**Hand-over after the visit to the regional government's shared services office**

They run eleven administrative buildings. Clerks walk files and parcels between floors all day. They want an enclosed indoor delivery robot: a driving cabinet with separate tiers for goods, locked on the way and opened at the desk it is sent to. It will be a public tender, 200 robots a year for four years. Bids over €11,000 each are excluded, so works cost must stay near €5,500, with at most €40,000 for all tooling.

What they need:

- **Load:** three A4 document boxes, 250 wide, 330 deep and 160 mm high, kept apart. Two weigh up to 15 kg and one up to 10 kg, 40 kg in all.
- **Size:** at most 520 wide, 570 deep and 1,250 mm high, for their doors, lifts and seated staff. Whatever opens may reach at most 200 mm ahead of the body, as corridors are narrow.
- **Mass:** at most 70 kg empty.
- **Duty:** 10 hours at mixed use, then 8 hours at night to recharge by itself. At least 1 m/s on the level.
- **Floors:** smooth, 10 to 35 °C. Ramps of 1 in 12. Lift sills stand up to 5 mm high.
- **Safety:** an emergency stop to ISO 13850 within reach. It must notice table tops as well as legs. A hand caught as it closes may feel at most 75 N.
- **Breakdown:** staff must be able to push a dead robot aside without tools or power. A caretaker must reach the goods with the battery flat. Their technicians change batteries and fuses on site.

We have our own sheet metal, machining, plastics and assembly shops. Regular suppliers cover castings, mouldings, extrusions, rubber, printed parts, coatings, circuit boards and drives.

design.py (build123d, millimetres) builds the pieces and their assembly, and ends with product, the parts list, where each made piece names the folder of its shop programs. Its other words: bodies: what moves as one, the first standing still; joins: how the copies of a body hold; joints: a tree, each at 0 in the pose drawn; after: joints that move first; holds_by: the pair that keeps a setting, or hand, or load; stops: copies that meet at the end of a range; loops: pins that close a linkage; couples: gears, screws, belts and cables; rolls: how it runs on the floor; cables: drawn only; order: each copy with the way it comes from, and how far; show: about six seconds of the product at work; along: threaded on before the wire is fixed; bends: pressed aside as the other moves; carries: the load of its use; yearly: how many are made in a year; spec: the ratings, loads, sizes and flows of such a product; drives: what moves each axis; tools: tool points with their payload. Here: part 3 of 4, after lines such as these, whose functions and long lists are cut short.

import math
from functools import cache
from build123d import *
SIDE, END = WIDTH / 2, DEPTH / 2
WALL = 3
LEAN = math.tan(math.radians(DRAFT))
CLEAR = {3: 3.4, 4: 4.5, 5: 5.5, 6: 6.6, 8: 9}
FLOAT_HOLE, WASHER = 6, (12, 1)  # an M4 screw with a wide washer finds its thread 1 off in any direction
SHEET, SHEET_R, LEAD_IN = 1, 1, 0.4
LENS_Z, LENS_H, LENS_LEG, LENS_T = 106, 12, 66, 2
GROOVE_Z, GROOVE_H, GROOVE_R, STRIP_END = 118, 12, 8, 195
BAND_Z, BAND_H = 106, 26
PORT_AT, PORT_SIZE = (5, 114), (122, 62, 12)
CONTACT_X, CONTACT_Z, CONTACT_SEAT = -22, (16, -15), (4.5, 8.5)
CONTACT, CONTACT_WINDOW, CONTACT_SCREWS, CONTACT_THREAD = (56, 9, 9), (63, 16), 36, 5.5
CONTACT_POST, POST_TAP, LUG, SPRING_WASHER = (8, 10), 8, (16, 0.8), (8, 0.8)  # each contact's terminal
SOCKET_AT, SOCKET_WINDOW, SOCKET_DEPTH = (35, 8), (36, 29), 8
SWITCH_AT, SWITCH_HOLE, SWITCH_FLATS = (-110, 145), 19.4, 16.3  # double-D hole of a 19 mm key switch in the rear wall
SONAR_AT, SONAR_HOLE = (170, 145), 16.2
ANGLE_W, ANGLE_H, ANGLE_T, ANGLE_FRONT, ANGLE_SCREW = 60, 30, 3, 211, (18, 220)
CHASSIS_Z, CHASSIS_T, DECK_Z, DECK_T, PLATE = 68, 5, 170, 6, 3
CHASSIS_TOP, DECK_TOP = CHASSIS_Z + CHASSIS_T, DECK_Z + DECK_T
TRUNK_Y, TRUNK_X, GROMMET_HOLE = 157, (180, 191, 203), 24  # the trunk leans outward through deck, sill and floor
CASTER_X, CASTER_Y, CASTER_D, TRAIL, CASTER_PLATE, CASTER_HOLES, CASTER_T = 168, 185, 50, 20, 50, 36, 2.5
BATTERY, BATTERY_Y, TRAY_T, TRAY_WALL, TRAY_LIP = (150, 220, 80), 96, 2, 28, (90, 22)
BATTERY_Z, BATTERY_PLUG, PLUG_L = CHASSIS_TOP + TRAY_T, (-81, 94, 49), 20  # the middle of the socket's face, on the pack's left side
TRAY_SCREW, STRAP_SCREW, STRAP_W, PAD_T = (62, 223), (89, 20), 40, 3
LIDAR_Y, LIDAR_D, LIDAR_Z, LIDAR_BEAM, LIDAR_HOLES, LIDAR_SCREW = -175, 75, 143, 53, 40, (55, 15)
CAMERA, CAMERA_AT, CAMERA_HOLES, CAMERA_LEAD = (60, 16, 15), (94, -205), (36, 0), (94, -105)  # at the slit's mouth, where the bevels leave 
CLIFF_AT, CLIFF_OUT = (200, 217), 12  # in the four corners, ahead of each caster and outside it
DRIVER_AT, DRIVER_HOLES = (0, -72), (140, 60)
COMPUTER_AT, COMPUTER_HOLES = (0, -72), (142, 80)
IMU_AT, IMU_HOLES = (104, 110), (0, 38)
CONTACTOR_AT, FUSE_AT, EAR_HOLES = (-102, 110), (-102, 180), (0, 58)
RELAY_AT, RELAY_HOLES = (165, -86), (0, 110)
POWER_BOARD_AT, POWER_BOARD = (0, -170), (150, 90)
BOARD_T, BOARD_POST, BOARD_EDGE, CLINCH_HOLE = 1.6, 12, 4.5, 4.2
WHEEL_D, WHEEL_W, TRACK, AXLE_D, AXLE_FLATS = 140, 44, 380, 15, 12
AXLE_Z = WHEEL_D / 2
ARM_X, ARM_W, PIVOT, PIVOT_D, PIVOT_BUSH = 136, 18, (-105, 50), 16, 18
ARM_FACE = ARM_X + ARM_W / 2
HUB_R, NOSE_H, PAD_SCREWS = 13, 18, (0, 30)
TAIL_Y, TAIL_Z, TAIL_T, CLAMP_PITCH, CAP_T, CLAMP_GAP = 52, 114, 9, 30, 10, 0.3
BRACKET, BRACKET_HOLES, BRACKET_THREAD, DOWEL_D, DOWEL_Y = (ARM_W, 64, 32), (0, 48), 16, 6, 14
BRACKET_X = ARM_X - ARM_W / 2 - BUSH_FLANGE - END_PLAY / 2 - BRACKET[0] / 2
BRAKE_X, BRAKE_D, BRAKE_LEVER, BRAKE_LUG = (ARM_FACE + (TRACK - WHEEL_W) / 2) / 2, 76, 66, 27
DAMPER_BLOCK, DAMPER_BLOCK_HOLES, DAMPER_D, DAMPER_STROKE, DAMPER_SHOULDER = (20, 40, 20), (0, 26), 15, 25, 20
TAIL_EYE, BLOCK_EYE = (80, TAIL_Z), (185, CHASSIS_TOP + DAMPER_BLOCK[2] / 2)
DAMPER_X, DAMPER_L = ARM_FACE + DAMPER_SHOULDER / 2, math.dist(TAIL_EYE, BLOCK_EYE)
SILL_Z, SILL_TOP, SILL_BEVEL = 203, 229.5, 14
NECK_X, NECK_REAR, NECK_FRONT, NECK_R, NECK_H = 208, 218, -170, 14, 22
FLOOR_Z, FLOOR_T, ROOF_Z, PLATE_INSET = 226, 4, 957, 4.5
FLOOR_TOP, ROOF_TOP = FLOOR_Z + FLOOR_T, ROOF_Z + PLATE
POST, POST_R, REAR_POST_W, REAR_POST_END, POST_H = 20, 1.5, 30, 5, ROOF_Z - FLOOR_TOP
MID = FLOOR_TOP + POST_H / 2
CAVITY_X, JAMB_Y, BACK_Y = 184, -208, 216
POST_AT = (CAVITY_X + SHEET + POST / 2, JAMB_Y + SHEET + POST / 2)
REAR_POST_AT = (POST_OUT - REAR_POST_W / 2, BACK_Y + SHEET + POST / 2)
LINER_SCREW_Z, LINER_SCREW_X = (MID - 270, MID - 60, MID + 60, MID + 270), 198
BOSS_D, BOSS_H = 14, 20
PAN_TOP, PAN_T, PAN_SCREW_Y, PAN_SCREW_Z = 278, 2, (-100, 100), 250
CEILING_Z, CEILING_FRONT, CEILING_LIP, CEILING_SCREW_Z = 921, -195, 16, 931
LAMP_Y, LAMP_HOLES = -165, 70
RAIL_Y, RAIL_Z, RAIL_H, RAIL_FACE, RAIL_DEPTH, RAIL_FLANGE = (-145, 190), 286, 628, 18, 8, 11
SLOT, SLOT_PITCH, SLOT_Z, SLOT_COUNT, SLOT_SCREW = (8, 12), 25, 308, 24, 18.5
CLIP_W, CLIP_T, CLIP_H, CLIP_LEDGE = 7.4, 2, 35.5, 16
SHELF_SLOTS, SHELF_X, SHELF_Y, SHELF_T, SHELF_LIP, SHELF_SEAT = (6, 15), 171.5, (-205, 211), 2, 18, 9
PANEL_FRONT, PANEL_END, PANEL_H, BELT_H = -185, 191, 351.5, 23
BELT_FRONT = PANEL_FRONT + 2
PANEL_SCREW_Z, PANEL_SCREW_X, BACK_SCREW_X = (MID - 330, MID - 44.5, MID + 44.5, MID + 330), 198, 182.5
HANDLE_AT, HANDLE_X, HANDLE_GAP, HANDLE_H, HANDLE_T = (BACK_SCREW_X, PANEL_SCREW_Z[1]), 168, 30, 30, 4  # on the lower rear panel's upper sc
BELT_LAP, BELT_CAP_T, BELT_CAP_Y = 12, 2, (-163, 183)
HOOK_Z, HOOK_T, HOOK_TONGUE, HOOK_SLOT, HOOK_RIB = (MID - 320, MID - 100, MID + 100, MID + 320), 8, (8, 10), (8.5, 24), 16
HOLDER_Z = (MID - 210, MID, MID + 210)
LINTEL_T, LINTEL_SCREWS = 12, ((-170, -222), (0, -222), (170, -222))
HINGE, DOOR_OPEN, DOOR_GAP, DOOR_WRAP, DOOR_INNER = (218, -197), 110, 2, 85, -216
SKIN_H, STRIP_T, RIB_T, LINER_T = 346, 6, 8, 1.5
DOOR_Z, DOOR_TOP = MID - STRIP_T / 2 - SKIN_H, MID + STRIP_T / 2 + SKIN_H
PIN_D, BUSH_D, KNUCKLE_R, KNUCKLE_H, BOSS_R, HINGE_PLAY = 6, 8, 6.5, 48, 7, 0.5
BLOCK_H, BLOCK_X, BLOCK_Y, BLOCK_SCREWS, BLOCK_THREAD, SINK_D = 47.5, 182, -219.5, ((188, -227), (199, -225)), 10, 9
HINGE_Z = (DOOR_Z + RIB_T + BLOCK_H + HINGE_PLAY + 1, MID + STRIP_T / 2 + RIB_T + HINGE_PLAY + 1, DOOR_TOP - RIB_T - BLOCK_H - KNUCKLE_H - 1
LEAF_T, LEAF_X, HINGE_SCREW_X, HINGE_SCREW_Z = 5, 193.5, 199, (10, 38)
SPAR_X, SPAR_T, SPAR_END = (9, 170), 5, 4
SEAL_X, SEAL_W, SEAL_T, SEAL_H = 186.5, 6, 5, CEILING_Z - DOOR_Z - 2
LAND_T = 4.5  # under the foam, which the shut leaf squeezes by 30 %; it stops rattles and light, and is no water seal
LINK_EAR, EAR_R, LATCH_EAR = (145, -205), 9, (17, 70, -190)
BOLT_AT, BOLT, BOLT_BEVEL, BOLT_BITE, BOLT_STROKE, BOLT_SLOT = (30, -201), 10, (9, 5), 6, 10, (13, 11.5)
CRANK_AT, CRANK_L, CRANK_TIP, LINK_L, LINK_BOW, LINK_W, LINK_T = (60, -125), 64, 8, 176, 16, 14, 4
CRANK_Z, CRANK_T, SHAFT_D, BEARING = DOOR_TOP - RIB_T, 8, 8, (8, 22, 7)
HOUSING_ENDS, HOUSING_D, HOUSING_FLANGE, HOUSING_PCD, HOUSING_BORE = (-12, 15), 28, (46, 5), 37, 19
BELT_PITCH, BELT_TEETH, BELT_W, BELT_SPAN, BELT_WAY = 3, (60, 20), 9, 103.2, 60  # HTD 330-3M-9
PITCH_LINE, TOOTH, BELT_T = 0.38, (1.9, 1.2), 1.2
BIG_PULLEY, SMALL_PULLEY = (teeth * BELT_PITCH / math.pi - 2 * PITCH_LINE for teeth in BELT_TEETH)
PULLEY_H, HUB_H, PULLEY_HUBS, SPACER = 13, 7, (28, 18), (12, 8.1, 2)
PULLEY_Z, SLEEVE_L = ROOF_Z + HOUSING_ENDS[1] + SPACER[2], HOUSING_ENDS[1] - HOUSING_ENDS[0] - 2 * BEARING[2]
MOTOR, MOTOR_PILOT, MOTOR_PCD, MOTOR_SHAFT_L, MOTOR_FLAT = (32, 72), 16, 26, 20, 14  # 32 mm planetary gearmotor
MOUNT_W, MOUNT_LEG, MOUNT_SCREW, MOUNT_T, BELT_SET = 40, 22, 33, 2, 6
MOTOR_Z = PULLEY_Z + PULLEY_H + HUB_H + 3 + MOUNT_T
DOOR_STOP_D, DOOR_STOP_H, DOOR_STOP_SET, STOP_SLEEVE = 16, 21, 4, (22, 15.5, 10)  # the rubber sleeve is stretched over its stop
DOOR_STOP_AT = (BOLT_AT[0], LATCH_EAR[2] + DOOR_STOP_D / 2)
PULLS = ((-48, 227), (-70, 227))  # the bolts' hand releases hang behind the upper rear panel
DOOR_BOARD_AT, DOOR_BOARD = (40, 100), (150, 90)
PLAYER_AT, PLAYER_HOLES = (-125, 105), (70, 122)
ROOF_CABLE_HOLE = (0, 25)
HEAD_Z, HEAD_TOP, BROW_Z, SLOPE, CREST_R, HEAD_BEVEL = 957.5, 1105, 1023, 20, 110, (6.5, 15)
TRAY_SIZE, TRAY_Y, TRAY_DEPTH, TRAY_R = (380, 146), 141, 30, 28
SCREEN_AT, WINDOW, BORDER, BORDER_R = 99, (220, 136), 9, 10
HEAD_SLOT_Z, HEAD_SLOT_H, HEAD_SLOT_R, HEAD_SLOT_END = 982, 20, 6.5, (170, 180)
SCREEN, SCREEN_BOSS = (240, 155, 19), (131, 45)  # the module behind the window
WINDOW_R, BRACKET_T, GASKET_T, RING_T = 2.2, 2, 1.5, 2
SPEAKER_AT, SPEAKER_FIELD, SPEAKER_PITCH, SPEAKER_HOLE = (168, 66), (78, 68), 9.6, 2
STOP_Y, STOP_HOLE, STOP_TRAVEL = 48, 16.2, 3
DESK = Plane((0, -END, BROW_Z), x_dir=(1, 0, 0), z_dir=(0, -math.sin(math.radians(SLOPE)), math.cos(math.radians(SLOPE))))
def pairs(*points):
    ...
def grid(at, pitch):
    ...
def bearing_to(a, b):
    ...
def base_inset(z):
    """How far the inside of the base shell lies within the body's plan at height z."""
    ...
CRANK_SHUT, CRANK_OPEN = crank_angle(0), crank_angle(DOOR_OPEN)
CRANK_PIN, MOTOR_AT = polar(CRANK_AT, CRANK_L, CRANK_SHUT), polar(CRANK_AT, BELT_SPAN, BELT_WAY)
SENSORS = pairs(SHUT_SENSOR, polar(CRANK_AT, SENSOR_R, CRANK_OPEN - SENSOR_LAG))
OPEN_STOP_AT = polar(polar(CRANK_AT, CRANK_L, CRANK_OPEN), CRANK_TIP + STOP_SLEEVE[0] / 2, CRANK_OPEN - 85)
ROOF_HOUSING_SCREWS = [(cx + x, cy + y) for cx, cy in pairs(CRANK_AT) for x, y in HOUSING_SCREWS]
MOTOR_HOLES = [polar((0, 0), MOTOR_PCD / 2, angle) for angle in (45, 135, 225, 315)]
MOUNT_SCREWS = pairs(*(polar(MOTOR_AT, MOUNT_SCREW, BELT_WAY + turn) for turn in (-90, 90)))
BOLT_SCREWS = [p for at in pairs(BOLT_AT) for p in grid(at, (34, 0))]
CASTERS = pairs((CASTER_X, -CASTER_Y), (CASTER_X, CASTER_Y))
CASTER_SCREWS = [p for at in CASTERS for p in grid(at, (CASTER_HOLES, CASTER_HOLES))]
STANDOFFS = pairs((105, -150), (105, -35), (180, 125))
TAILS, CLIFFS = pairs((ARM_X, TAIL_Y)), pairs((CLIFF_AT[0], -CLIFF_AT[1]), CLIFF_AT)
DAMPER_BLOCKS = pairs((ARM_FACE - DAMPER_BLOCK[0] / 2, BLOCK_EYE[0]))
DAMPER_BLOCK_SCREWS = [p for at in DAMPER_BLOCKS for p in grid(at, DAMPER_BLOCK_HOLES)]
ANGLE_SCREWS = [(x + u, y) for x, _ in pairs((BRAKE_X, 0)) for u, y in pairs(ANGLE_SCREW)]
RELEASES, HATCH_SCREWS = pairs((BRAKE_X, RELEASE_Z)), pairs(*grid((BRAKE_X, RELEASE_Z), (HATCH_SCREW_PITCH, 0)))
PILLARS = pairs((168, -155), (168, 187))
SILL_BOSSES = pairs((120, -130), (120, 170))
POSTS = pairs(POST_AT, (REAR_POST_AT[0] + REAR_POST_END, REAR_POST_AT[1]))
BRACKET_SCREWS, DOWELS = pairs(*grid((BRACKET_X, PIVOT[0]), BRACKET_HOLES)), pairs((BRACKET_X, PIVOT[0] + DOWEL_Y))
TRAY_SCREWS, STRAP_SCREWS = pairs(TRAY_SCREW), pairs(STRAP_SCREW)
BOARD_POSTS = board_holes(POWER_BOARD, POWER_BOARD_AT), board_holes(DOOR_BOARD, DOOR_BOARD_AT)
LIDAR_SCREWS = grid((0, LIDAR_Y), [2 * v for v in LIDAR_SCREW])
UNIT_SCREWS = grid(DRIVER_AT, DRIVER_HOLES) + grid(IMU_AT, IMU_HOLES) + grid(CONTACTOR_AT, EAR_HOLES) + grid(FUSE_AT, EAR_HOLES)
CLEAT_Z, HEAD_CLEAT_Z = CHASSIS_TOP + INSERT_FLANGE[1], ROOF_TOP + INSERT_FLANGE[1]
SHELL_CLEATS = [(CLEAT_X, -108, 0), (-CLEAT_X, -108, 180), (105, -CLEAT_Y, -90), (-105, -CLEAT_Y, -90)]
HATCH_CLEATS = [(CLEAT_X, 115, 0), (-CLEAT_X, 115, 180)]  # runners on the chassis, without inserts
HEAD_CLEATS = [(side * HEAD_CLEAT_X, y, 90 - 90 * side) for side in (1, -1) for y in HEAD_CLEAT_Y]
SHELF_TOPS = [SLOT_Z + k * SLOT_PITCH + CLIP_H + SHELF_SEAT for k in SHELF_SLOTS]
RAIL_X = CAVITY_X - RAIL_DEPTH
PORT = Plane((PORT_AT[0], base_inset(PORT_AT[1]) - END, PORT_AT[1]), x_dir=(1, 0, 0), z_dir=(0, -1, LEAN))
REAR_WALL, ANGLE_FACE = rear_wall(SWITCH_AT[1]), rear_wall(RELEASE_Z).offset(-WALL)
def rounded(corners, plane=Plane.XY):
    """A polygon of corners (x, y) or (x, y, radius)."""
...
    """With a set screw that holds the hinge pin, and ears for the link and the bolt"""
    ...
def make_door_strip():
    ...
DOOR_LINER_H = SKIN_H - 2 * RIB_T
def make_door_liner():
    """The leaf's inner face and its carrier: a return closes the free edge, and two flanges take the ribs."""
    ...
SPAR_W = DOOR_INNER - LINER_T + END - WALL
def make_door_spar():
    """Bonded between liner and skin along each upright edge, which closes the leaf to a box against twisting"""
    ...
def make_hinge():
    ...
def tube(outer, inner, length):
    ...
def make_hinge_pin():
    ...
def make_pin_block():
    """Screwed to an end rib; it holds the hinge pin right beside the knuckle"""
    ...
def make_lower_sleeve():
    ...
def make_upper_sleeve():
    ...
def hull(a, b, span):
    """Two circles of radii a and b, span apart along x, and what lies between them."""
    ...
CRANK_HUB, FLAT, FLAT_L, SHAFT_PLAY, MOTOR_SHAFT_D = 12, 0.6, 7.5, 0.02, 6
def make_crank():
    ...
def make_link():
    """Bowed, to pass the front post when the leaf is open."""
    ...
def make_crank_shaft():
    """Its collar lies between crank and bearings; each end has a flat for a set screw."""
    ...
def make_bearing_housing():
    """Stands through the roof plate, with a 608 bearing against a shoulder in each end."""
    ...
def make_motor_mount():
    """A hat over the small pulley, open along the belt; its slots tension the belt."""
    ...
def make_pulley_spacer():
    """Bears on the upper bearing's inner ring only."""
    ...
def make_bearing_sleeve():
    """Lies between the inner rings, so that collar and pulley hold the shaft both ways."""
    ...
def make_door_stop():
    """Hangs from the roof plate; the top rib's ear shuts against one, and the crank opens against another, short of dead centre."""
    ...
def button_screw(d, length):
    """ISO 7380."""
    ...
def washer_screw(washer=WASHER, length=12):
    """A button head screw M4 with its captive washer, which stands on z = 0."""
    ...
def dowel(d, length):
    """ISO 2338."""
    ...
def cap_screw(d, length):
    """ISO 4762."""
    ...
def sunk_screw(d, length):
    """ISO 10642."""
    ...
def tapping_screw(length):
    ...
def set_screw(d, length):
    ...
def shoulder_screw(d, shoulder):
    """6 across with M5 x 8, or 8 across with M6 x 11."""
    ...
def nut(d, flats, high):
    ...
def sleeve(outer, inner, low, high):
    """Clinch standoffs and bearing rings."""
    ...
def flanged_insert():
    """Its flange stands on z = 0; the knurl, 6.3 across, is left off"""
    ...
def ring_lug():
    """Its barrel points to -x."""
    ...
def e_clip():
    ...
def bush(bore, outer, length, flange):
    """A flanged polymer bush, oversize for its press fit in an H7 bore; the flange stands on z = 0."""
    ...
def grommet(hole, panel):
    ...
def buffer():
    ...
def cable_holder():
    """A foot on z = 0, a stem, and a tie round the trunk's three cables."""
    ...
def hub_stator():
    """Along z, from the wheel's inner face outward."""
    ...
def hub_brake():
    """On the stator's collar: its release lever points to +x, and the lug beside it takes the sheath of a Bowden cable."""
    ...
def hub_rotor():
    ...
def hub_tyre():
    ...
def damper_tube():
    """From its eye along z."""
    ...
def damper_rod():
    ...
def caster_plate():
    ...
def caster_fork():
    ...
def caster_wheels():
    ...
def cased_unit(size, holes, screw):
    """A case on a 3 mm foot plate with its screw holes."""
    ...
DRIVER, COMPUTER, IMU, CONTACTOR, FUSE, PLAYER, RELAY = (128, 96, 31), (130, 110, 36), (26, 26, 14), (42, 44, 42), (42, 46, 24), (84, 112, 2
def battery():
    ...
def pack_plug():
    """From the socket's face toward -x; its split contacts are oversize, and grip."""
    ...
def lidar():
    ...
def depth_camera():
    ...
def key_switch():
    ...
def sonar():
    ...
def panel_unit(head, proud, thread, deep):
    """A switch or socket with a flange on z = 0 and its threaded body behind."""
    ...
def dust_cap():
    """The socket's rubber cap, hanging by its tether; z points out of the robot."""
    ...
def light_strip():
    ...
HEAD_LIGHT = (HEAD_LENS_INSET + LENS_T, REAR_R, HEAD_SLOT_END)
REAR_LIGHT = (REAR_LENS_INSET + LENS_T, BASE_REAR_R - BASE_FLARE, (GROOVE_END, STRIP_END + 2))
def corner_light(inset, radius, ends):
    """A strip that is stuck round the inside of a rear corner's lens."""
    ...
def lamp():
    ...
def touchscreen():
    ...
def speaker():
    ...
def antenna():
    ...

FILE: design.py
@cache
def stop_body():
    with BuildPart() as body:
        Cylinder(10, 1, align=UP)
        Cylinder(8, 36, align=DOWN)
        with Locations((0, 0, 1)):
            Cylinder(4.05, 12, align=DOWN, mode=CUT)
        with Locations((0, 0, -6)):
            Cylinder(6.1, STOP_TRAVEL + 2, align=DOWN, mode=CUT)
    return body.part


@cache
def stop_knob():
    with BuildPart() as knob:
        extrude(dots(26, [(0, 0)], Plane.XY.offset(STOP_TRAVEL + 0.5)), 13)
        fillet(knob.edges().group_by(Axis.Z)[-1], 1.5)
        extrude(dots(21, [(0, 0)]), 8, mode=CUT)
        extrude(dots(8, [(0, 0)], Plane.XY.offset(-8)), 18)
        extrude(dots(12, [(0, 0)], Plane.XY.offset(-8)), 2)
    return knob.part


@cache
def gearmotor():
    """Stands on its mounting face: gearbox, motor and encoder."""
    with BuildPart() as case:
        Cylinder(MOTOR[0] / 2, MOTOR[1] / 2, align=UP)
        Cylinder(MOTOR[0] / 2 - 2, MOTOR[1], align=UP)
        Cylinder(MOTOR_PILOT / 2, MOUNT_T, align=DOWN)
        extrude(dots(3, MOTOR_HOLES), 6, mode=CUT)
        Cylinder(3.05, 32, mode=CUT)
        extrude(dots(20, [(0, 0)], Plane.XY.offset(8)), 6.2, mode=CUT)
    return case.part


@cache
def gearmotor_shaft():
    with BuildPart() as shaft:
        extrude(dots(MOTOR_SHAFT_D - SHAFT_PLAY, [(0, 0)], Plane.XY.offset(15.5)), -MOTOR_SHAFT_L - 15.5)
        extrude(dots(19, [(0, 0)], Plane.XY.offset(8.1)), 6)
        with Locations((-2.5, 0, -MOTOR_SHAFT_L)):
            Box(2, 6, MOTOR_FLAT + 2, align=(Align.MAX, Align.CENTER, Align.MIN), mode=CUT)
    return shaft.part


@cache
def timing_pulley(teeth, d, hub, bore):
    """HTD 3M with two flanges, and a set screw in its hub toward -x."""
    with BuildPart() as pulley:
        with BuildSketch():
            Circle(d / 2)
            with PolarLocations(d / 2, teeth):
                SlotOverall(2 * TOOTH[1], TOOTH[0], mode=CUT)
        extrude(amount=PULLEY_H)
        with Locations((0, 0, 0), (0, 0, PULLEY_H - 1)):
            Cylinder(d / 2 + 2.5, 1, align=UP)
        extrude(dots(hub, [(0, 0)], Plane.XY.offset(PULLEY_H)), HUB_H)
        Hole(bore / 2)
        chamfer(mouths(pulley, bore), LEAD_IN)
        extrude(dots(4, [(0, PULLEY_H + HUB_H / 2)], Plane.YZ), -hub, mode=CUT)
    return pulley.part


@cache
def timing_belt():
    # its back only, without the teeth
    with BuildPart() as belt:
        extrude(hull(BIG_PULLEY / 2 + BELT_T, SMALL_PULLEY / 2 + BELT_T, BELT_SPAN), BELT_W, dir=(0, 0, 1))
        extrude(hull(BIG_PULLEY / 2, SMALL_PULLEY / 2, BELT_SPAN), BELT_W, dir=(0, 0, 1), mode=CUT)
    return belt.part


BOLT_CASE = (24, 20, 40)


@cache
def bolt_case():
    with BuildPart() as case:
        Box(*BOLT_CASE, align=UP)
        with BuildSketch():
            RectangleRounded(42, BOLT_CASE[1], 3)
            with GridLocations(34, 0, 2, 1):
                Circle(CLEAR[3] / 2, mode=CUT)
        extrude(amount=3)
        Box(BOLT + 0.1, BOLT + 0.1, 4, align=UP, mode=CUT)
        with Locations((0, 0, 4)):
            Box(BOLT + 4.1, BOLT + 4.1, 20 + BOLT_STROKE, align=UP, mode=CUT)
    return case.part


@cache
def bolt_plunger():
    """The closing leaf's strike ramp lifts it, and its flat back holds the ear's slot. Thrown, its bevel lies wholly in the slot, out of a card's reach"""
    tip, y = DOOR_TOP - BOLT_BITE - ROOF_TOP, BOLT / 2
    with BuildPart() as plunger:
        extrude(rounded([(-y, 4), (-y, tip + BOLT_BEVEL[1]), (BOLT_BEVEL[0] - y, tip), (y, tip), (y, 4)], Plane.YZ), BOLT / 2, both=True)
        with Locations((0, 0, 4)):
            Box(BOLT + 4, BOLT + 4, 20, align=UP)
    return plunger.part


PULL_UP = 12


@cache
def release_pull():
    """The threaded end of a Bowden cable, with its knob below, which stays drawn when pulled and turned."""
    with BuildPart() as pull:
        extrude(dots(14, [(0, 0)], Plane.XY.offset(-16)), -10)
        fillet(pull.edges().filter_by(GeomType.CIRCLE), 2)
        extrude(dots(3, [(0, 0)], Plane.XY.offset(-16)), 8)
        extrude(dots(8, [(0, 0)], Plane.XY.offset(-8)), 8 + PULL_UP)
    return pull.part


RELEASE_IN = 14


@cache
def brake_pull():
    """The end of a Bowden cable: a collar on z = 0, its thread behind, and a knob that stays out when pulled and turned."""
    with BuildPart() as pull:
        extrude(dots(20, [(0, 0)], Plane.XY.offset(5)), 12)
        fillet(pull.edges().filter_by(GeomType.CIRCLE), 2)
        Cylinder(2.5, 5, align=UP)
        Cylinder(7, 2, align=UP)
        Cylinder(4, RELEASE_IN, align=DOWN)
    return pull.part


SENSOR_OUT, SENSOR_L = ROOF_TOP - DOOR_TOP - 1.5, 30


@cache
def barrel_sensor(out):
    """M8 x 1; it looks down from so far below its nut."""
    with BuildPart() as sensor:
        extrude(dots(8, [(0, 0)], Plane.XY.offset(-out)), SENSOR_L)
    return sensor.part


# ---- where the copies stand: those of the right side come first

def at_z(points, z, way=1):
    """Places at height z that look up (way 1) or down (way -1)."""
    return [Pos(p[0], p[1], z) * Rot(0 if way > 0 else 180, 0, 0) for p in points]

def facing(point, way, x_dir=None):
    return Plane(point, x_dir=x_dir, z_dir=way).location


def both(*places):
    """The places on the right, then their mirror images for pieces that are round about z."""
    flip = lambda v: (-v.X, v.Y, v.Z)
    return [*places, *(facing(flip(p.position), flip(Plane(p).z_dir)) for p in places)]


def handed(heights, h=0.0):
    """A piece that is drawn for the right side, h high, and the same turned over for the left."""
    return [Pos(0, 0, z) for z in heights] + [Pos(0, 0, z + h) * Rot(0, 180, 0) for z in heights]


def turned(at, z, angle):
    """At a place of the right door drive and pointing along angle, and likewise in the left one."""
    return [Pos(*at, z) * Rot(0, 0, angle), Pos(-at[0], at[1], z) * Rot(0, 0, 180 - angle)]


def radial(places, z, radius):
    return [p * Pos(-radius, 0, z) * Rot(0, -90, 0) for p in places]


def cleats(spots, z):
    return [Pos(x, y, z) * Rot(0, 0, angle) for x, y, angle in spots]


X, Y, BACK, FRONT = (1, 0, 0), (0, 1, 0), (0, 1, 0), (0, -1, 0)
ON_PORT, ON_DESK, HERE = PORT.location, DESK.location, [Location()]
WHEELS = [facing((side * (TRACK - WHEEL_W) / 2, 0, AXLE_Z), (side, 0, 0), Y) for side in (1, -1)]
SKINS = (DOOR_Z, MID + STRIP_T / 2)
CRANKS, MOTORS = turned(CRANK_AT, CRANK_Z, CRANK_SHUT), turned(MOTOR_AT, MOTOR_Z, BELT_WAY + 180)
LARGE_PULLEYS, SMALL_PULLEYS = turned(CRANK_AT, PULLEY_Z, CRANK_SHUT), turned(MOTOR_AT, PULLEY_Z, BELT_WAY + 180)
LINK_Z, LINKS = CRANK_Z - 1 - LINK_T, turned(CRANK_PIN, CRANK_Z - 1 - LINK_T, bearing_to(CRANK_PIN, LINK_EAR))
BEARINGS = [Pos(*at, ROOF_Z + z) for at in pairs(CRANK_AT) for z in (HOUSING_ENDS[0], HOUSING_ENDS[1] - BEARING[2])]
PANELS = (MID - (BELT_H + PANEL_H) / 2, MID + (BELT_H + PANEL_H) / 2)
CLIPS = [Pos(side * RAIL_X, y, SLOT_Z + k * SLOT_PITCH) * Rot(0, 0, 90 - 90 * side) for k in SHELF_SLOTS for side in (1, -1) for y in RAIL_Y]
LENSES = [Pos(*LENS_CENTRE, LENS_Z), Pos(-LENS_CENTRE[0], LENS_CENTRE[1], LENS_Z) * Rot(0, 180, 0)]
LENS_BACK = base_inset(LENS_Z + LENS_H) + LENS_T - END
SCREEN_BOSSES = grid((0, SCREEN_AT), [2 * v for v in SCREEN_BOSS])
SOCKET = ON_PORT * Pos(*SOCKET_AT, -SOCKET_DEPTH)
POWER_BOARD_TOP, DOOR_BOARD_TOP = CHASSIS_Z + BOARD_POST + BOARD_T, ROOF_Z + BOARD_POST + BOARD_T
SWITCH, SONARS = REAR_WALL.location * Pos(SWITCH_AT[0], 0), [REAR_WALL.location * Pos(x, 0) for x, _ in pairs(SONAR_AT)]
BEHIND_WALL = Pos(0, 0, -WALL) * Rot(180, 0, 0)
STRIP_MID = BAND_Z + BAND_H / 2
DAMPERS = [facing((x, *BLOCK_EYE), (0, TAIL_EYE[0] - BLOCK_EYE[0], TAIL_EYE[1] - BLOCK_EYE[1]), X) for x in (DAMPER_X, -DAMPER_X)]
BRAKE_PULLS = [ANGLE_FACE.location * Pos(x, 0) for x, _ in RELEASES]
TERMINALS = [ON_PORT * Pos(CONTACT_X, z, -seat - CONTACT_POST[1]) * Rot(180, 0, 0) for z, seat in zip(CONTACT_Z, CONTACT_SEAT)]
PACK_PLUG = Vector(BATTERY_PLUG) + Vector(0, BATTERY_Y, BATTERY_Z)

PLACES = {
    "Chassis": [Pos(0, 0, CHASSIS_Z)],
    "Deck": [Pos(0, 0, DECK_Z)],
    "Standoff": at_z(STANDOFFS, CHASSIS_TOP),
    "Standoff screw": at_z(STANDOFFS, CHASSIS_Z, -1) + at_z(STANDOFFS, DECK_TOP),
    "Caster plate": at_z(CASTERS, 0),
    "Caster fork": at_z(CASTERS, 0),
    "Caster wheel": [facing((x, y - TRAIL, CASTER_D / 2), X) for x, y in CASTERS],
    "Caster screw": at_z(CASTER_SCREWS, CHASSIS_Z - CASTER_T, -1),
    "Arm": at_z(pairs((ARM_X, 0)), 0),
    "Arm bush": both(*[facing((ARM_X + way * ARM_W / 2, *PIVOT), (way, 0, 0)) for way in (1, -1)]),
    "Hub stator": WHEELS,
    "Hub rotor": WHEELS,
    "Hub tyre": WHEELS,
    "Hub brake": [facing((x, 0, AXLE_Z), X, (0, 0, 1)) for x in (BRAKE_X, -BRAKE_X)],
    "Axle cap": at_z(pairs((ARM_X, 0)), AXLE_Z - AXLE_FLATS / 2 - CAP_T),
    "Axle screw": at_z(pairs(*grid((ARM_X, 0), (0, CLAMP_PITCH))), AXLE_Z - AXLE_FLATS / 2 - CAP_T, -1),
    "Caster pad": [Pos(side * CASTER_X, -CASTER_Y, CHASSIS_Z) * Rot(0, 0, 90 - 90 * side) for side in (1, -1)],
    "Pad screw": at_z(pairs(*grid((ARM_X, -CASTER_Y), PAD_SCREWS)), CHASSIS_Z, -1),
    "Pivot bracket": at_z(pairs((BRACKET_X, PIVOT[0])), CHASSIS_Z),
    "Bracket screw": at_z(BRACKET_SCREWS, CHASSIS_TOP),
    "Bracket dowel": at_z(DOWELS, CHASSIS_TOP - 16),
    "Pivot pin": [facing((0, *PIVOT), X)],
    "Pivot screw": at_z(pairs((BRACKET_X, PIVOT[0])), PIVOT[1] - (PIVOT_D - PIVOT_PLAY) / 2 - 6, -1),
    "Pivot clip": [facing((side * PIN_GRIP, *PIVOT), (side, 0, 0), (0, 0, 1)) for side in (1, -1)],
    "Buffer": at_z(TAILS, CHASSIS_TOP) + at_z(TAILS, DECK_Z, -1),
    "Damper block": at_z(DAMPER_BLOCKS, CHASSIS_TOP),
    "Damper block screw": at_z(DAMPER_BLOCK_SCREWS, CHASSIS_Z, -1),
    "Damper tube": DAMPERS,
    "Damper rod": DAMPERS,
    "Damper screw": both(*[facing((ARM_FACE + DAMPER_SHOULDER, *eye), X) for eye in (TAIL_EYE, BLOCK_EYE)]),
    "Hatch bracket": at_z(pairs((BRAKE_X, 0)), 0),
    "Hatch bracket screw": at_z(ANGLE_SCREWS, CHASSIS_TOP + ANGLE_T),
    "Brake pull": BRAKE_PULLS,
    "Brake pull nut": [at * Pos(0, 0, -ANGLE_T) * Rot(180, 0, 0) for at in BRAKE_PULLS],
    "Battery": [Pos(0, BATTERY_Y, BATTERY_Z)],
    "Pack plug": [Pos(PACK_PLUG)],
    "Battery tray": HERE,
    "Battery strap": [Pos(0, STRAP_SCREW[1], 0)],
    "Battery pad": [Pos(0, STRAP_SCREW[1], STRAP_Z - PAD_T)],
    "Tray screw": at_z(TRAY_SCREWS + STRAP_SCREWS, CHASSIS_TOP + TRAY_T),
    "Wheel driver": at_z([DRIVER_AT], CHASSIS_TOP),
    "Inertial unit": at_z([IMU_AT], CHASSIS_TOP),
    "Contactor": at_z([CONTACTOR_AT], CHASSIS_TOP),
    "Fuse holder": at_z([FUSE_AT], CHASSIS_TOP),
    "Unit screw": at_z(UNIT_SCREWS, CHASSIS_TOP + 3),
    "Navigation computer": at_z([COMPUTER_AT], DECK_Z, -1),
    "Computer screw": at_z(grid(COMPUTER_AT, COMPUTER_HOLES), DECK_Z - 3, -1),
    "Safety relay": at_z([RELAY_AT], DECK_Z, -1),
    "Relay screw": at_z(grid(RELAY_AT, RELAY_HOLES), DECK_Z - 3, -1),
    "Lidar": [Pos(0, LIDAR_Y, LIDAR_Z)],
    "Lidar bracket": [Pos(0, LIDAR_Y, 0)],
    "Lidar screw": at_z(grid((0, LIDAR_Y), (LIDAR_HOLES, LIDAR_HOLES)), LIDAR_Z - TRAY_T, -1),
    "Lidar bracket screw": at_z(LIDAR_SCREWS, DECK_Z - TRAY_T, -1),
    "Depth camera": at_z([CAMERA_AT], DECK_TOP),
    "Camera screw": at_z(grid(CAMERA_AT, CAMERA_HOLES), DECK_Z, -1),
    "Cliff sensor": at_z(CLIFFS, CHASSIS_TOP),
    "Cliff sensor nut": at_z(CLIFFS, CHASSIS_TOP),
    "Power board": at_z([POWER_BOARD_AT], POWER_BOARD_TOP - BOARD_T),
    "Door board": at_z([DOOR_BOARD_AT], DOOR_BOARD_TOP - BOARD_T),
    "Board standoff": at_z(BOARD_POSTS[0], CHASSIS_Z) + at_z(BOARD_POSTS[1], ROOF_Z),
    "Board screw": at_z(BOARD_POSTS[0], POWER_BOARD_TOP) + at_z(BOARD_POSTS[1], DOOR_BOARD_TOP),
    "Deck grommet": at_z([(TRUNK_X[0], TRUNK_Y), CAMERA_LEAD], DECK_Z),
    "Cable holder": [facing((CAVITY_X + SHEET, TRUNK_Y, z), X, Y) for z in HOLDER_Z],
    "Grommet": [Pos(TRUNK_X[2], TRUNK_Y, ROOF_Z), Pos(*ROOF_CABLE_HOLE, ROOF_Z)],
    "Floor grommet": [Pos(TRUNK_X[2], TRUNK_Y, FLOOR_Z)],
    "Base shell": HERE,
    "Hatch": HERE,
    "Hatch screw": [ANGLE_FACE.location * Pos(x, 0, WALL) for x, _ in HATCH_SCREWS],
    "Cleat": cleats(SHELL_CLEATS, CLEAT_Z) + cleats(HEAD_CLEATS, HEAD_CLEAT_Z) + cleats(HATCH_CLEATS, CHASSIS_TOP),
    "Cleat insert": at_z(SHELL_CLEATS, CHASSIS_TOP) + at_z(HEAD_CLEATS, ROOF_TOP),
    "Cleat screw": at_z(SHELL_CLEATS, CHASSIS_Z, -1) + at_z(HEAD_CLEATS, ROOF_Z, -1),
    "Corner lens": LENSES,
    "Light strip": [facing((side * (LENS_CENTRE[0] - LENS_LEG / 2), LENS_BACK, LENS_Z), BACK, X) for side in (1, -1)],
    "Rear lens": [Pos(0, 0, BAND_Z)],
    "Rear light": handed([GROOVE_Z]),
    "Base strip": [facing((side * (SIDE - base_inset(STRIP_MID)), STRIP_END / 2 - 5.5, STRIP_MID), (-side, 0, -LEAN), Y) for side in (1, -1)],
    "Port insert": [ON_PORT],
    "Charging contact": [ON_PORT * Pos(CONTACT_X, z, -seat) for z, seat in zip(CONTACT_Z, CONTACT_SEAT)],
    "Upper contact screw": [ON_PORT * p for p in at_z(grid((CONTACT_X, CONTACT_Z[0]), (CONTACT_SCREWS, 0)), -PORT_SIZE[2], -1)],
    "Lower contact screw": [ON_PORT * p for p in at_z(grid((CONTACT_X, CONTACT_Z[1]), (CONTACT_SCREWS, 0)), -PORT_SIZE[2], -1)],
    "Contact lug": TERMINALS,
    "Terminal screw": [at * Pos(0, 0, LUG[1]) for at in TERMINALS],
    "Charging socket": [SOCKET * Pos(0, 0, 1)],
    "Dust cap": [SOCKET],
    "Panel nut": [ON_PORT * Pos(*SOCKET_AT, -PORT_SIZE[2]) * Rot(180, 0, 0), *at_z([(0, STOP_Y)], HEAD_TOP - WALL, -1), *[at * BEHIND_WALL for at in SONARS]],
    "Main switch": [SWITCH],
    "Switch nut": [SWITCH * BEHIND_WALL],
    "Sonar": SONARS,
    "Pillar": at_z(PILLARS, DECK_TOP),
    "Pillar screw": at_z(PILLARS, DECK_Z, -1) + at_z(PILLARS, FLOOR_TOP),
    "Sill": HERE,
    "Neck": [Pos(0, 0, SILL_Z - NECK_H)],
    "Boss": at_z(SILL_BOSSES, SILL_Z + WALL) + [ON_DESK * p for p in at_z(SCREEN_BOSSES, -WALL, -1)],
    "Boss screw": at_z(SILL_BOSSES, FLOOR_TOP) + [ON_DESK * p for p in at_z(SCREEN_BOSSES, -WALL - BOSS_H - BRACKET_T, -1)],
    "Floor plate": [Pos(0, 0, FLOOR_Z)],
    "Roof plate": [Pos(0, 0, ROOF_Z)],
    "Front post": [Pos(side * POST_AT[0], POST_AT[1], FLOOR_TOP) * Rot(0, 0, 90 - 90 * side) for side in (1, -1)],
    "Rear post": [Pos(side * REAR_POST_AT[0], REAR_POST_AT[1], FLOOR_TOP) * Rot(0, 0, 90 - 90 * side) for side in (1, -1)],
    "Post screw": at_z(POSTS, FLOOR_Z, -1) + at_z(POSTS, ROOF_TOP),
    "Threshold": [Pos(0, 0, FLOOR_TOP) * Rot(0, 180, 0)],
    "Lintel": [Pos(0, 0, ROOF_Z)],
    "Threshold screw": at_z(LINTEL_SCREWS, FLOOR_Z, -1),
    "Lintel screw": at_z(LINTEL_SCREWS, ROOF_TOP),
    "Right liner": [Pos(0, 0, FLOOR_TOP)],
    "Left liner": [Pos(0, 0, FLOOR_TOP)],
    "Rear liner": [facing((0, BACK_Y + SHEET, MID), FRONT, X)],
    "Liner screw": both(*[facing((CAVITY_X, POST_AT[1], z), (-1, 0, 0)) for z in LINER_SCREW_Z], *[facing((LINER_SCREW_X, BACK_Y - SHEET, z), FRONT) for z in LINER_SCREW_Z]),
    "Rail": [Pos(side * RAIL_X, y, RAIL_Z) * Rot(0, 0, 90 - 90 * side) for side in (1, -1) for y in RAIL_Y],
    "Floor pan": [Pos(0, 0, PAN_TOP)],
    "Floor mat": [Pos(0, 0, PAN_TOP)],
    "Ceiling": [Pos(0, 0, CEILING_Z)],
    "Sheet screw": both(*[facing((CAVITY_X + SHEET, y, z), X) for z in (PAN_SCREW_Z, CEILING_SCREW_Z) for y in PAN_SCREW_Y]),
    "Lamp": [Pos(0, LAMP_Y, CEILING_Z)],
    "Lamp screw": at_z(grid((0, LAMP_Y), (LAMP_HOLES, 0)), CEILING_Z + SHEET),
    "Shelf clip": CLIPS,
    "Clip screw": radial(CLIPS, SLOT_SCREW, CLIP_T),
    "Shelf": [Pos(0, 0, z) for z in SHELF_TOPS],
    "Shelf mat": [Pos(0, 0, z) for z in SHELF_TOPS],
    "Right guard": [Pos(0, 0, z) for z in SHELF_TOPS],
    "Left guard": [Pos(0, 0, z) for z in SHELF_TOPS],
    "Guard screw": [p for z in SHELF_TOPS for p in at_z(GUARD_SCREWS, z - SHELF_T, -1)],
    "Seal land": [Pos(x, JAMB_Y, DOOR_Z + 2) for x in (SEAL_X, -SEAL_X - SEAL_W)],
    "Door seal": [Pos(x, JAMB_Y - LAND_T, DOOR_Z + 2) for x in (SEAL_X, -SEAL_X - SEAL_W)],
    "Side panel": handed(PANELS),
    "Side belt": [facing((side * (SIDE - WALL), sum(BELT_Y) / 2, MID), (-side, 0, 0), Y) for side in (1, -1)],
    "Belt cap": [facing((side * (SIDE - WALL), (BELT_FRONT + BELT_CAP_Y[0]) / 2, MID), (side, 0, 0), Y) for side in (1, -1)],
    "Belt corner": handed([MID]),
    "Panel hook": handed(HOOK_Z),
    "Rear panel": [facing((0, END - WALL, MID + way * (PANEL_H + BELT_H / 2 + 0.5) / 2), BACK, (-way, 0, 0)) for way in (-1, 1)],
    "Panel screw": both(*[facing((x, END, z), BACK) for x in (PANEL_SCREW_X, BACK_SCREW_X) for z in PANEL_SCREW_Z if (x, z) != HANDLE_AT]),
    "Push handle": [Pos(0, 0, HANDLE_AT[1])],
    "Handle screw": both(facing((HANDLE_AT[0], END + HANDLE_T, HANDLE_AT[1]), BACK)),
    "Door skin": handed(SKINS, SKIN_H),
    "Door liner": handed([z + RIB_T for z in SKINS], DOOR_LINER_H),
    "Door spar": [facing((side * x, WALL - END + SPAR_W / 2, z + SKIN_H / 2), X, Y) for side in (1, -1) for z in SKINS for x in SPAR_X],
    "Door rib": handed([DOOR_Z, SKINS[1] - STRIP_T - RIB_T, SKINS[1]], RIB_T),
    "Top rib": handed([DOOR_TOP - RIB_T], RIB_T),
    "Door strip": handed([MID - STRIP_T / 2], STRIP_T),
    "Rib screw": both(*at_z(RIB_SCREWS, DOOR_Z + RIB_T + LINER_T), *at_z(RIB_SCREWS, DOOR_TOP - RIB_T - LINER_T, -1)),
    "Tie screw": at_z(pairs(*RIB_TIES), SKINS[1] + RIB_T + LINER_T),
    "Tie nut": at_z(pairs(*RIB_TIES), SKINS[1] - STRIP_T - RIB_T - LINER_T, -1),
    "Hinge": handed(HINGE_Z, KNUCKLE_H),
    "Hinge bush": both(*[p for z in HINGE_Z for p in at_z([HINGE], z, -1) + at_z([HINGE], z + KNUCKLE_H)]),
    "Hinge screw": both(*[facing((HINGE_SCREW_X, POST_AT[1] + POST / 2, z + dz), BACK) for z in HINGE_Z for dz in HINGE_SCREW_Z]),
    "Hinge pin": at_z(pairs(HINGE), DOOR_Z),
    "Pin screw": both(facing((HINGE[0], HINGE[1] + PIN_D / 2 + 4, DOOR_TOP - RIB_T / 2), BACK)),
    "Pin block": handed([DOOR_Z + RIB_T, DOOR_TOP - RIB_T - BLOCK_H], BLOCK_H),
    "Block screw": both(*at_z(BLOCK_SCREWS, DOOR_Z, -1), *at_z(BLOCK_SCREWS, DOOR_TOP)),
    "Lower sleeve": at_z(pairs(HINGE), HINGE_Z[0] + KNUCKLE_H + 1),
    "Upper sleeve": at_z(pairs(HINGE), HINGE_Z[1] + KNUCKLE_H + 1),
    "Crank": CRANKS,
    "Crank shaft": CRANKS,
    "Crank screw": radial(CRANKS, CRANK_T / 2, SHAFT_D / 2 - FLAT + 8),
    "Link": [LINKS[0], LINKS[1] * Pos(0, 0, LINK_T) * Rot(180, 0, 0)],
    "Link bush": at_z(pairs(CRANK_PIN, LINK_EAR), LINK_Z, -1),
    "Link screw": at_z(pairs(CRANK_PIN, LINK_EAR), LINK_Z - 1, -1),
    "Door stop": at_z(pairs(DOOR_STOP_AT, OPEN_STOP_AT), ROOF_Z - DOOR_STOP_H),
    "Door stop screw": at_z(pairs(DOOR_STOP_AT, OPEN_STOP_AT), ROOF_TOP),
    "Stop sleeve": at_z(pairs(OPEN_STOP_AT), ROOF_Z - DOOR_STOP_H),
    "Bearing housing": at_z(pairs(CRANK_AT), ROOF_Z),
    "Housing screw": at_z(ROOF_HOUSING_SCREWS, ROOF_TOP),
    "Bearing outer ring": BEARINGS,
    "Bearing inner ring": BEARINGS,
    "Bearing sleeve": at_z(pairs(CRANK_AT), ROOF_Z + HOUSING_ENDS[0] + BEARING[2]),
    "Pulley spacer": at_z(pairs(CRANK_AT), ROOF_Z + HOUSING_ENDS[1]),
    "Large pulley": LARGE_PULLEYS,
    "Small pulley": SMALL_PULLEYS,
    "Pulley screw": radial(LARGE_PULLEYS, PULLEY_H + HUB_H / 2, SHAFT_D / 2 - FLAT + 6) + radial(SMALL_PULLEYS, PULLEY_H + HUB_H / 2, 2.5 + 6),
    "Door belt": turned(CRANK_AT, PULLEY_Z + (PULLEY_H - BELT_W) / 2, BELT_WAY),
    "Door gearmotor": MOTORS,
    "Gearmotor shaft": MOTORS,
    "Motor screw": [at * p for at in MOTORS for p in at_z(MOTOR_HOLES, -MOUNT_T, -1)],
    "Motor mount": turned(MOTOR_AT, ROOF_TOP, BELT_WAY),
    "Mount screw": at_z(MOUNT_SCREWS, ROOF_TOP + MOUNT_T),
    "Door switch": at_z(SENSORS, ROOF_TOP),
    "Door switch nut": at_z(SENSORS, ROOF_TOP),
    "Bolt solenoid": at_z(pairs(BOLT_AT), ROOF_TOP),
    "Bolt plunger": at_z(pairs(BOLT_AT), ROOF_TOP),
    "Solenoid screw": at_z(BOLT_SCREWS, ROOF_TOP + 3),
    "Release pull": at_z(PULLS, ROOF_TOP),
    "Pull nut": at_z(PULLS, ROOF_TOP),
    "Display computer": at_z([PLAYER_AT], ROOF_TOP),
    "Display computer screw": at_z(grid(PLAYER_AT, PLAYER_HOLES), ROOF_TOP + 3),
    "Head shell": HERE,
    "Head lens": handed([HEAD_SLOT_Z]),
    "Head light": handed([HEAD_SLOT_Z]),
    "Touchscreen": [ON_DESK * Pos(0, SCREEN_AT, -WALL - 1)],
    "Screen gasket": [ON_DESK * Pos(0, SCREEN_AT, -WALL - GASKET_T)],
    "Screen bracket": [ON_DESK * Pos(0, SCREEN_AT, -WALL - BOSS_H - BRACKET_T)],
    "Speaker ring": [ON_DESK * p for p in at_z(pairs(SPEAKER_AT), -WALL - RING_T)],
    "Speaker": [ON_DESK * p for p in at_z(pairs(SPEAKER_AT), -WALL - RING_T)],
    "Antenna": [Pos(-100, TRAY_Y, HEAD_TOP - TRAY_DEPTH - WALL)],
    "Stop switch": [Pos(0, STOP_Y, HEAD_TOP)],
    "Stop knob": [Pos(0, STOP_Y, HEAD_TOP)],
}

if __name__ == "__main__":
    assembly = Compound(children=[
        *[at * make_chassis() for at in PLACES["Chassis"]],  # Chassis
        *[at * make_deck() for at in PLACES["Deck"]],  # Deck
        *[at * make_standoff() for at in PLACES["Standoff"]],  # Standoff
        *[at * button_screw(6, 16) for at in PLACES["Standoff screw"]],  # Standoff screw
        *[at * caster_plate() for at in PLACES["Caster plate"]],  # Caster plate
        *[at * caster_fork() for at in PLACES["Caster fork"]],  # Caster fork
        *[at * caster_wheels() for at in PLACES["Caster wheel"]],  # Caster wheel
        *[at * button_screw(5, 8) for at in PLACES["Caster screw"]],  # Caster screw
        *[at * make_arm() for at in PLACES["Arm"]],  # Arm
        *[at * bush(PIVOT_D, PIVOT_BUSH, 9, 24) for at in PLACES["Arm bush"]],  # Arm bush
        *[at * hub_stator() for at in PLACES["Hub stator"]],  # Hub stator
        *[at * hub_rotor() for at in PLACES["Hub rotor"]],  # Hub rotor
        *[at * hub_tyre() for at in PLACES["Hub tyre"]],  # Hub tyre
        *[at * hub_brake() for at in PLACES["Hub brake"]],  # Hub brake
        *[at * make_axle_cap() for at in PLACES["Axle cap"]],  # Axle cap
        *[at * cap_screw(6, 25) for at in PLACES["Axle screw"]],  # Axle screw
        *[at * make_caster_pad() for at in PLACES["Caster pad"]],  # Caster pad
        *[at * button_screw(6, 16) for at in PLACES["Pad screw"]],  # Pad screw
        *[at * make_pivot_bracket() for at in PLACES["Pivot bracket"]],  # Pivot bracket
        *[at * button_screw(6, 16) for at in PLACES["Bracket screw"]],  # Bracket screw
        *[at * dowel(DOWEL_D, 16) for at in PLACES["Bracket dowel"]],  # Bracket dowel
        *[at * make_pivot_pin() for at in PLACES["Pivot pin"]],  # Pivot pin
        *[at * set_screw(5, 6) for at in PLACES["Pivot screw"]],  # Pivot screw
        *[at * e_clip() for at in PLACES["Pivot clip"]],  # Pivot clip
        *[at * buffer() for at in PLACES["Buffer"]],  # Buffer
        *[at * make_damper_block() for at in PLACES["Damper block"]],  # Damper block
        *[at * button_screw(5, 16) for at in PLACES["Damper block screw"]],  # Damper block screw
        *[at * damper_tube() for at in PLACES["Damper tube"]],  # Damper tube
        *[at * damper_rod() for at in PLACES["Damper rod"]],  # Damper rod
        *[at * shoulder_screw(8, DAMPER_SHOULDER) for at in PLACES["Damper screw"]],  # Damper screw
        *[at * make_hatch_bracket() for at in PLACES["Hatch bracket"]],  # Hatch bracket
        *[at * button_screw(5, 8) for at in PLACES["Hatch bracket screw"]],  # Hatch bracket screw
        *[at * brake_pull() for at in PLACES["Brake pull"]],  # Brake pull
        *[at * nut(8, 13, 4) for at in PLACES["Brake pull nut"]],  # Brake pull nut
        *[at * battery() for at in PLACES["Battery"]],  # Battery

        *[at * pack_plug() for at in PLACES["Pack plug"]],  # Pack plug
        *[at * make_battery_tray() for at in PLACES["Battery tray"]],  # Battery tray
        *[at * make_battery_strap() for at in PLACES["Battery strap"]],  # Battery strap
        *[at * make_battery_pad() for at in PLACES["Battery pad"]],  # Battery pad
        *[at * button_screw(5, 8) for at in PLACES["Tray screw"]],  # Tray screw
        *[at * cased_unit(DRIVER, DRIVER_HOLES, 4) for at in PLACES["Wheel driver"]],  # Wheel driver
        *[at * cased_unit(IMU, IMU_HOLES, 4) for at in PLACES["Inertial unit"]],  # Inertial unit
        *[at * cased_unit(CONTACTOR, EAR_HOLES, 4) for at in PLACES["Contactor"]],  # Contactor
        *[at * cased_unit(FUSE, EAR_HOLES, 4) for at in PLACES["Fuse holder"]],  # Fuse holder
        *[at * button_screw(4, 8) for at in PLACES["Unit screw"]],  # Unit screw
        *[at * cased_unit(COMPUTER, COMPUTER_HOLES, 4) for at in PLACES["Navigation computer"]],  # Navigation computer
        *[at * button_screw(4, 8) for at in PLACES["Computer screw"]],  # Computer screw
        *[at * cased_unit(RELAY, RELAY_HOLES, 4) for at in PLACES["Safety relay"]],  # Safety relay
        *[at * button_screw(4, 8) for at in PLACES["Relay screw"]],  # Relay screw
        *[at * lidar() for at in PLACES["Lidar"]],  # Lidar
        *[at * make_lidar_bracket() for at in PLACES["Lidar bracket"]],  # Lidar bracket
        *[at * button_screw(3, 8) for at in PLACES["Lidar screw"]],  # Lidar screw
        *[at * button_screw(4, 8) for at in PLACES["Lidar bracket screw"]],  # Lidar bracket screw
        *[at * depth_camera() for at in PLACES["Depth camera"]],  # Depth camera
        *[at * button_screw(3, 10) for at in PLACES["Camera screw"]],  # Camera screw
        *[at * barrel_sensor(CLIFF_OUT) for at in PLACES["Cliff sensor"]],  # Cliff sensor
        *[at * nut(8, 13, 4) for at in PLACES["Cliff sensor nut"]],  # Cliff sensor nut
        *[at * make_power_board() for at in PLACES["Power board"]],  # Power board
        *[at * make_door_board() for at in PLACES["Door board"]],  # Door board
        *[at * sleeve(CLINCH_HOLE, 3, 0, BOARD_POST) for at in PLACES["Board standoff"]],  # Board standoff
        *[at * button_screw(3, 6) for at in PLACES["Board screw"]],  # Board screw
        *[at * grommet(GROMMET_HOLE, DECK_T) for at in PLACES["Deck grommet"]],  # Deck grommet
        *[at * cable_holder() for at in PLACES["Cable holder"]],  # Cable holder
        *[at * grommet(GROMMET_HOLE, PLATE) for at in PLACES["Grommet"]],  # Grommet
        *[at * grommet(GROMMET_HOLE, FLOOR_T) for at in PLACES["Floor grommet"]],  # Floor grommet
        *[at * make_base_shell() for at in PLACES["Base shell"]],  # Base shell
        *[at * make_hatch() for at in PLACES["Hatch"]],  # Hatch
        *[at * washer_screw() for at in PLACES["Hatch screw"]],  # Hatch screw
        *[at * make_cleat() for at in PLACES["Cleat"]],  # Cleat
        *[at * flanged_insert() for at in PLACES["Cleat insert"]],  # Cleat insert
        *[at * washer_screw() for at in PLACES["Cleat screw"]],  # Cleat screw
        *[at * make_corner_lens() for at in PLACES["Corner lens"]],  # Corner lens
        *[at * light_strip() for at in PLACES["Light strip"]],  # Light strip
        *[at * make_rear_lens() for at in PLACES["Rear lens"]],  # Rear lens
        *[at * corner_light(*REAR_LIGHT) for at in PLACES["Rear light"]],  # Rear light
        *[at * make_base_strip() for at in PLACES["Base strip"]],  # Base strip
        *[at * make_port_insert() for at in PLACES["Port insert"]],  # Port insert
        *[at * make_contact() for at in PLACES["Charging contact"]],  # Charging contact
        *[at * button_screw(3, 12) for at in PLACES["Upper contact screw"]],  # Upper contact screw
        *[at * button_screw(3, 8) for at in PLACES["Lower contact screw"]],  # Lower contact screw
        *[at * ring_lug() for at in PLACES["Contact lug"]],  # Contact lug
        *[at * washer_screw(SPRING_WASHER, 8) for at in PLACES["Terminal screw"]],  # Terminal screw
        *[at * panel_unit(19, 7, 16, 12) for at in PLACES["Charging socket"]],  # Charging socket
        *[at * dust_cap() for at in PLACES["Dust cap"]],  # Dust cap
        *[at * nut(16, 19, 3) for at in PLACES["Panel nut"]],  # Panel nut
        *[at * key_switch() for at in PLACES["Main switch"]],  # Main switch
        *[at * nut(19, 22, 3) for at in PLACES["Switch nut"]],  # Switch nut
        *[at * sonar() for at in PLACES["Sonar"]],  # Sonar
        *[at * make_pillar() for at in PLACES["Pillar"]],  # Pillar
        *[at * cap_screw(8, 16) for at in PLACES["Pillar screw"]],  # Pillar screw
        *[at * make_sill() for at in PLACES["Sill"]],  # Sill
        *[at * make_neck() for at in PLACES["Neck"]],  # Neck
        *[at * make_boss() for at in PLACES["Boss"]],  # Boss
        *[at * tapping_screw(13) for at in PLACES["Boss screw"]],  # Boss screw
        *[at * make_floor_plate() for at in PLACES["Floor plate"]],  # Floor plate
        *[at * make_roof_plate() for at in PLACES["Roof plate"]],  # Roof plate
        *[at * make_front_post() for at in PLACES["Front post"]],  # Front post
        *[at * make_rear_post() for at in PLACES["Rear post"]],  # Rear post
        *[at * button_screw(6, 16) for at in PLACES["Post screw"]],  # Post screw
        *[at * make_threshold() for at in PLACES["Threshold"]],  # Threshold
        *[at * make_lintel() for at in PLACES["Lintel"]],  # Lintel
        *[at * tapping_screw(13) for at in PLACES["Threshold screw"]],  # Threshold screw
        *[at * tapping_screw(9.5) for at in PLACES["Lintel screw"]],  # Lintel screw
        *[at * make_right_liner() for at in PLACES["Right liner"]],  # Right liner
        *[at * make_left_liner() for at in PLACES["Left liner"]],  # Left liner
        *[at * make_rear_liner() for at in PLACES["Rear liner"]],  # Rear liner
        *[at * button_screw(4, 8) for at in PLACES["Liner screw"]],  # Liner screw
        *[at * make_rail() for at in PLACES["Rail"]],  # Rail
        *[at * make_floor_pan() for at in PLACES["Floor pan"]],  # Floor pan
        *[at * make_floor_mat() for at in PLACES["Floor mat"]],  # Floor mat
        *[at * make_ceiling() for at in PLACES["Ceiling"]],  # Ceiling
        *[at * tapping_screw(6.5) for at in PLACES["Sheet screw"]],  # Sheet screw
        *[at * lamp() for at in PLACES["Lamp"]],  # Lamp
        *[at * button_screw(4, 6) for at in PLACES["Lamp screw"]],  # Lamp screw
        *[at * make_shelf_clip() for at in PLACES["Shelf clip"]],  # Shelf clip
        *[at * tapping_screw(6.5) for at in PLACES["Clip screw"]],  # Clip screw
        *[at * make_shelf() for at in PLACES["Shelf"]],  # Shelf
        *[at * make_shelf_mat() for at in PLACES["Shelf mat"]],  # Shelf mat
        *[at * make_right_guard() for at in PLACES["Right guard"]],  # Right guard
        *[at * make_left_guard() for at in PLACES["Left guard"]],  # Left guard
        *[at * tapping_screw(9.5) for at in PLACES["Guard screw"]],  # Guard screw
        *[at * make_seal_land() for at in PLACES["Seal land"]],  # Seal land
        *[at * make_seal() for at in PLACES["Door seal"]],  # Door seal
        *[at * make_side_panel() for at in PLACES["Side panel"]],  # Side panel
        *[at * make_side_belt() for at in PLACES["Side belt"]],  # Side belt
        *[at * make_belt_cap() for at in PLACES["Belt cap"]],  # Belt cap
        *[at * make_belt_corner() for at in PLACES["Belt corner"]],  # Belt corner
        *[at * make_panel_hook() for at in PLACES["Panel hook"]],  # Panel hook
        *[at * make_rear_panel() for at in PLACES["Rear panel"]],  # Rear panel
        *[at * washer_screw() for at in PLACES["Panel screw"]],  # Panel screw
        *[at * make_push_handle() for at in PLACES["Push handle"]],  # Push handle
        *[at * washer_screw(WASHER, 16) for at in PLACES["Handle screw"]],  # Handle screw
        *[at * make_door_skin() for at in PLACES["Door skin"]],  # Door skin
        *[at * make_door_liner() for at in PLACES["Door liner"]],  # Door liner
        *[at * make_door_spar() for at in PLACES["Door spar"]],  # Door spar
        *[at * make_door_rib() for at in PLACES["Door rib"]],  # Door rib
        *[at * make_top_rib() for at in PLACES["Top rib"]],  # Top rib
        *[at * make_door_strip() for at in PLACES["Door strip"]],  # Door strip
        *[at * button_screw(4, 8) for at in PLACES["Rib screw"]],  # Rib screw
        *[at * cap_screw(4, 35) for at in PLACES["Tie screw"]],  # Tie screw
        *[at * nut(4, 7, 5) for at in PLACES["Tie nut"]],  # Tie nut
        *[at * make_hinge() for at in PLACES["Hinge"]],  # Hinge
        *[at * bush(PIN_D, BUSH_D, 8, 12) for at in PLACES["Hinge bush"]],  # Hinge bush
        *[at * button_screw(4, 25) for at in PLACES["Hinge screw"]],  # Hinge screw
        *[at * make_hinge_pin() for at in PLACES["Hinge pin"]],  # Hinge pin
        *[at * set_screw(3, 4) for at in PLACES["Pin screw"]],  # Pin screw
        *[at * make_pin_block() for at in PLACES["Pin block"]],  # Pin block
        *[at * sunk_screw(4, 16) for at in PLACES["Block screw"]],  # Block screw
        *[at * make_lower_sleeve() for at in PLACES["Lower sleeve"]],  # Lower sleeve
        *[at * make_upper_sleeve() for at in PLACES["Upper sleeve"]],  # Upper sleeve
        *[at * make_crank() for at in PLACES["Crank"]],  # Crank
        *[at * make_crank_shaft() for at in PLACES["Crank shaft"]],  # Crank shaft
        *[at * set_screw(4, 8) for at in PLACES["Crank screw"]],  # Crank screw
        *[at * make_link() for at in PLACES["Link"]],  # Link
        *[at * bush(PIN_D, BUSH_D, LINK_T + 1, 12) for at in PLACES["Link bush"]],  # Link bush
        *[at * shoulder_screw(PIN_D, LINK_T + 2) for at in PLACES["Link screw"]],  # Link screw
        *[at * make_door_stop() for at in PLACES["Door stop"]],  # Door stop
        *[at * button_screw(5, 12) for at in PLACES["Door stop screw"]],  # Door stop screw
        *[at * tube(*STOP_SLEEVE) for at in PLACES["Stop sleeve"]],  # Stop sleeve
        *[at * make_bearing_housing() for at in PLACES["Bearing housing"]],  # Bearing housing
        *[at * button_screw(3, 8) for at in PLACES["Housing screw"]],  # Housing screw
        *[at * sleeve(BEARING[1], 12.6, 0, BEARING[2]) for at in PLACES["Bearing outer ring"]],  # Bearing outer ring
        *[at * sleeve(12.5, BEARING[0], 0, BEARING[2]) for at in PLACES["Bearing inner ring"]],  # Bearing inner ring
        *[at * make_bearing_sleeve() for at in PLACES["Bearing sleeve"]],  # Bearing sleeve
        *[at * make_pulley_spacer() for at in PLACES["Pulley spacer"]],  # Pulley spacer
        *[at * timing_pulley(BELT_TEETH[0], BIG_PULLEY, PULLEY_HUBS[0], SHAFT_D) for at in PLACES["Large pulley"]],  # Large pulley
        *[at * timing_pulley(BELT_TEETH[1], SMALL_PULLEY, PULLEY_HUBS[1], MOTOR_SHAFT_D) for at in PLACES["Small pulley"]],  # Small pulley
        *[at * set_screw(4, 6) for at in PLACES["Pulley screw"]],  # Pulley screw
        *[at * timing_belt() for at in PLACES["Door belt"]],  # Door belt
        *[at * gearmotor() for at in PLACES["Door gearmotor"]],  # Door gearmotor
        *[at * gearmotor_shaft() for at in PLACES["Gearmotor shaft"]],  # Gearmotor shaft
        *[at * button_screw(3, 6) for at in PLACES["Motor screw"]],  # Motor screw
        *[at * make_motor_mount() for at in PLACES["Motor mount"]],  # Motor mount
        *[at * button_screw(4, 6) for at in PLACES["Mount screw"]],  # Mount screw
        *[at * barrel_sensor(SENSOR_OUT) for at in PLACES["Door switch"]],  # Door switch
        *[at * nut(8, 13, 4) for at in PLACES["Door switch nut"]],  # Door switch nut
        *[at * bolt_case() for at in PLACES["Bolt solenoid"]],  # Bolt solenoid
        *[at * bolt_plunger() for at in PLACES["Bolt plunger"]],  # Bolt plunger
        *[at * button_screw(3, 6) for at in PLACES["Solenoid screw"]],  # Solenoid screw
        *[at * release_pull() for at in PLACES["Release pull"]],  # Release pull
        *[at * nut(8, 13, 4) for at in PLACES["Pull nut"]],  # Pull nut
        *[at * cased_unit(PLAYER, PLAYER_HOLES, 3) for at in PLACES["Display computer"]],  # Display computer
        *[at * button_screw(3, 6) for at in PLACES["Display computer screw"]],  # Display computer screw
        *[at * make_head_shell() for at in PLACES["Head shell"]],  # Head shell
        *[at * make_head_lens() for at in PLACES["Head lens"]],  # Head lens
        *[at * corner_light(*HEAD_LIGHT) for at in PLACES["Head light"]],  # Head light
        *[at * touchscreen() for at in PLACES["Touchscreen"]],  # Touchscreen
        *[at * make_screen_gasket() for at in PLACES["Screen gasket"]],  # Screen gasket
        *[at * make_screen_bracket() for at in PLACES["Screen bracket"]],  # Screen bracket
        *[at * make_speaker_ring() for at in PLACES["Speaker ring"]],  # Speaker ring
        *[at * speaker() for at in PLACES["Speaker"]],  # Speaker
        *[at * antenna() for at in PLACES["Antenna"]],  # Antenna
        *[at * stop_body() for at in PLACES["Stop switch"]],  # Stop switch
        *[at * stop_knob() for at in PLACES["Stop knob"]],  # Stop knob
    ])


# ---- names of copies, steps of assembly and cable runs

def n(piece, *numbers):
    """The names of these copies of a piece, or of all."""
    return [f"{piece}-{k}" for k in numbers or range(1, len(PLACES[piece]) + 1)]


def half(side, *pieces):
    """The copies of the right (1) or the left (2) side."""
    return [name for piece in pieces for name in n(piece)[(side - 1) * len(PLACES[piece]) // 2:side * len(PLACES[piece]) // 2]]


def span(piece, first, last):
    return n(piece, *range(first, last + 1))
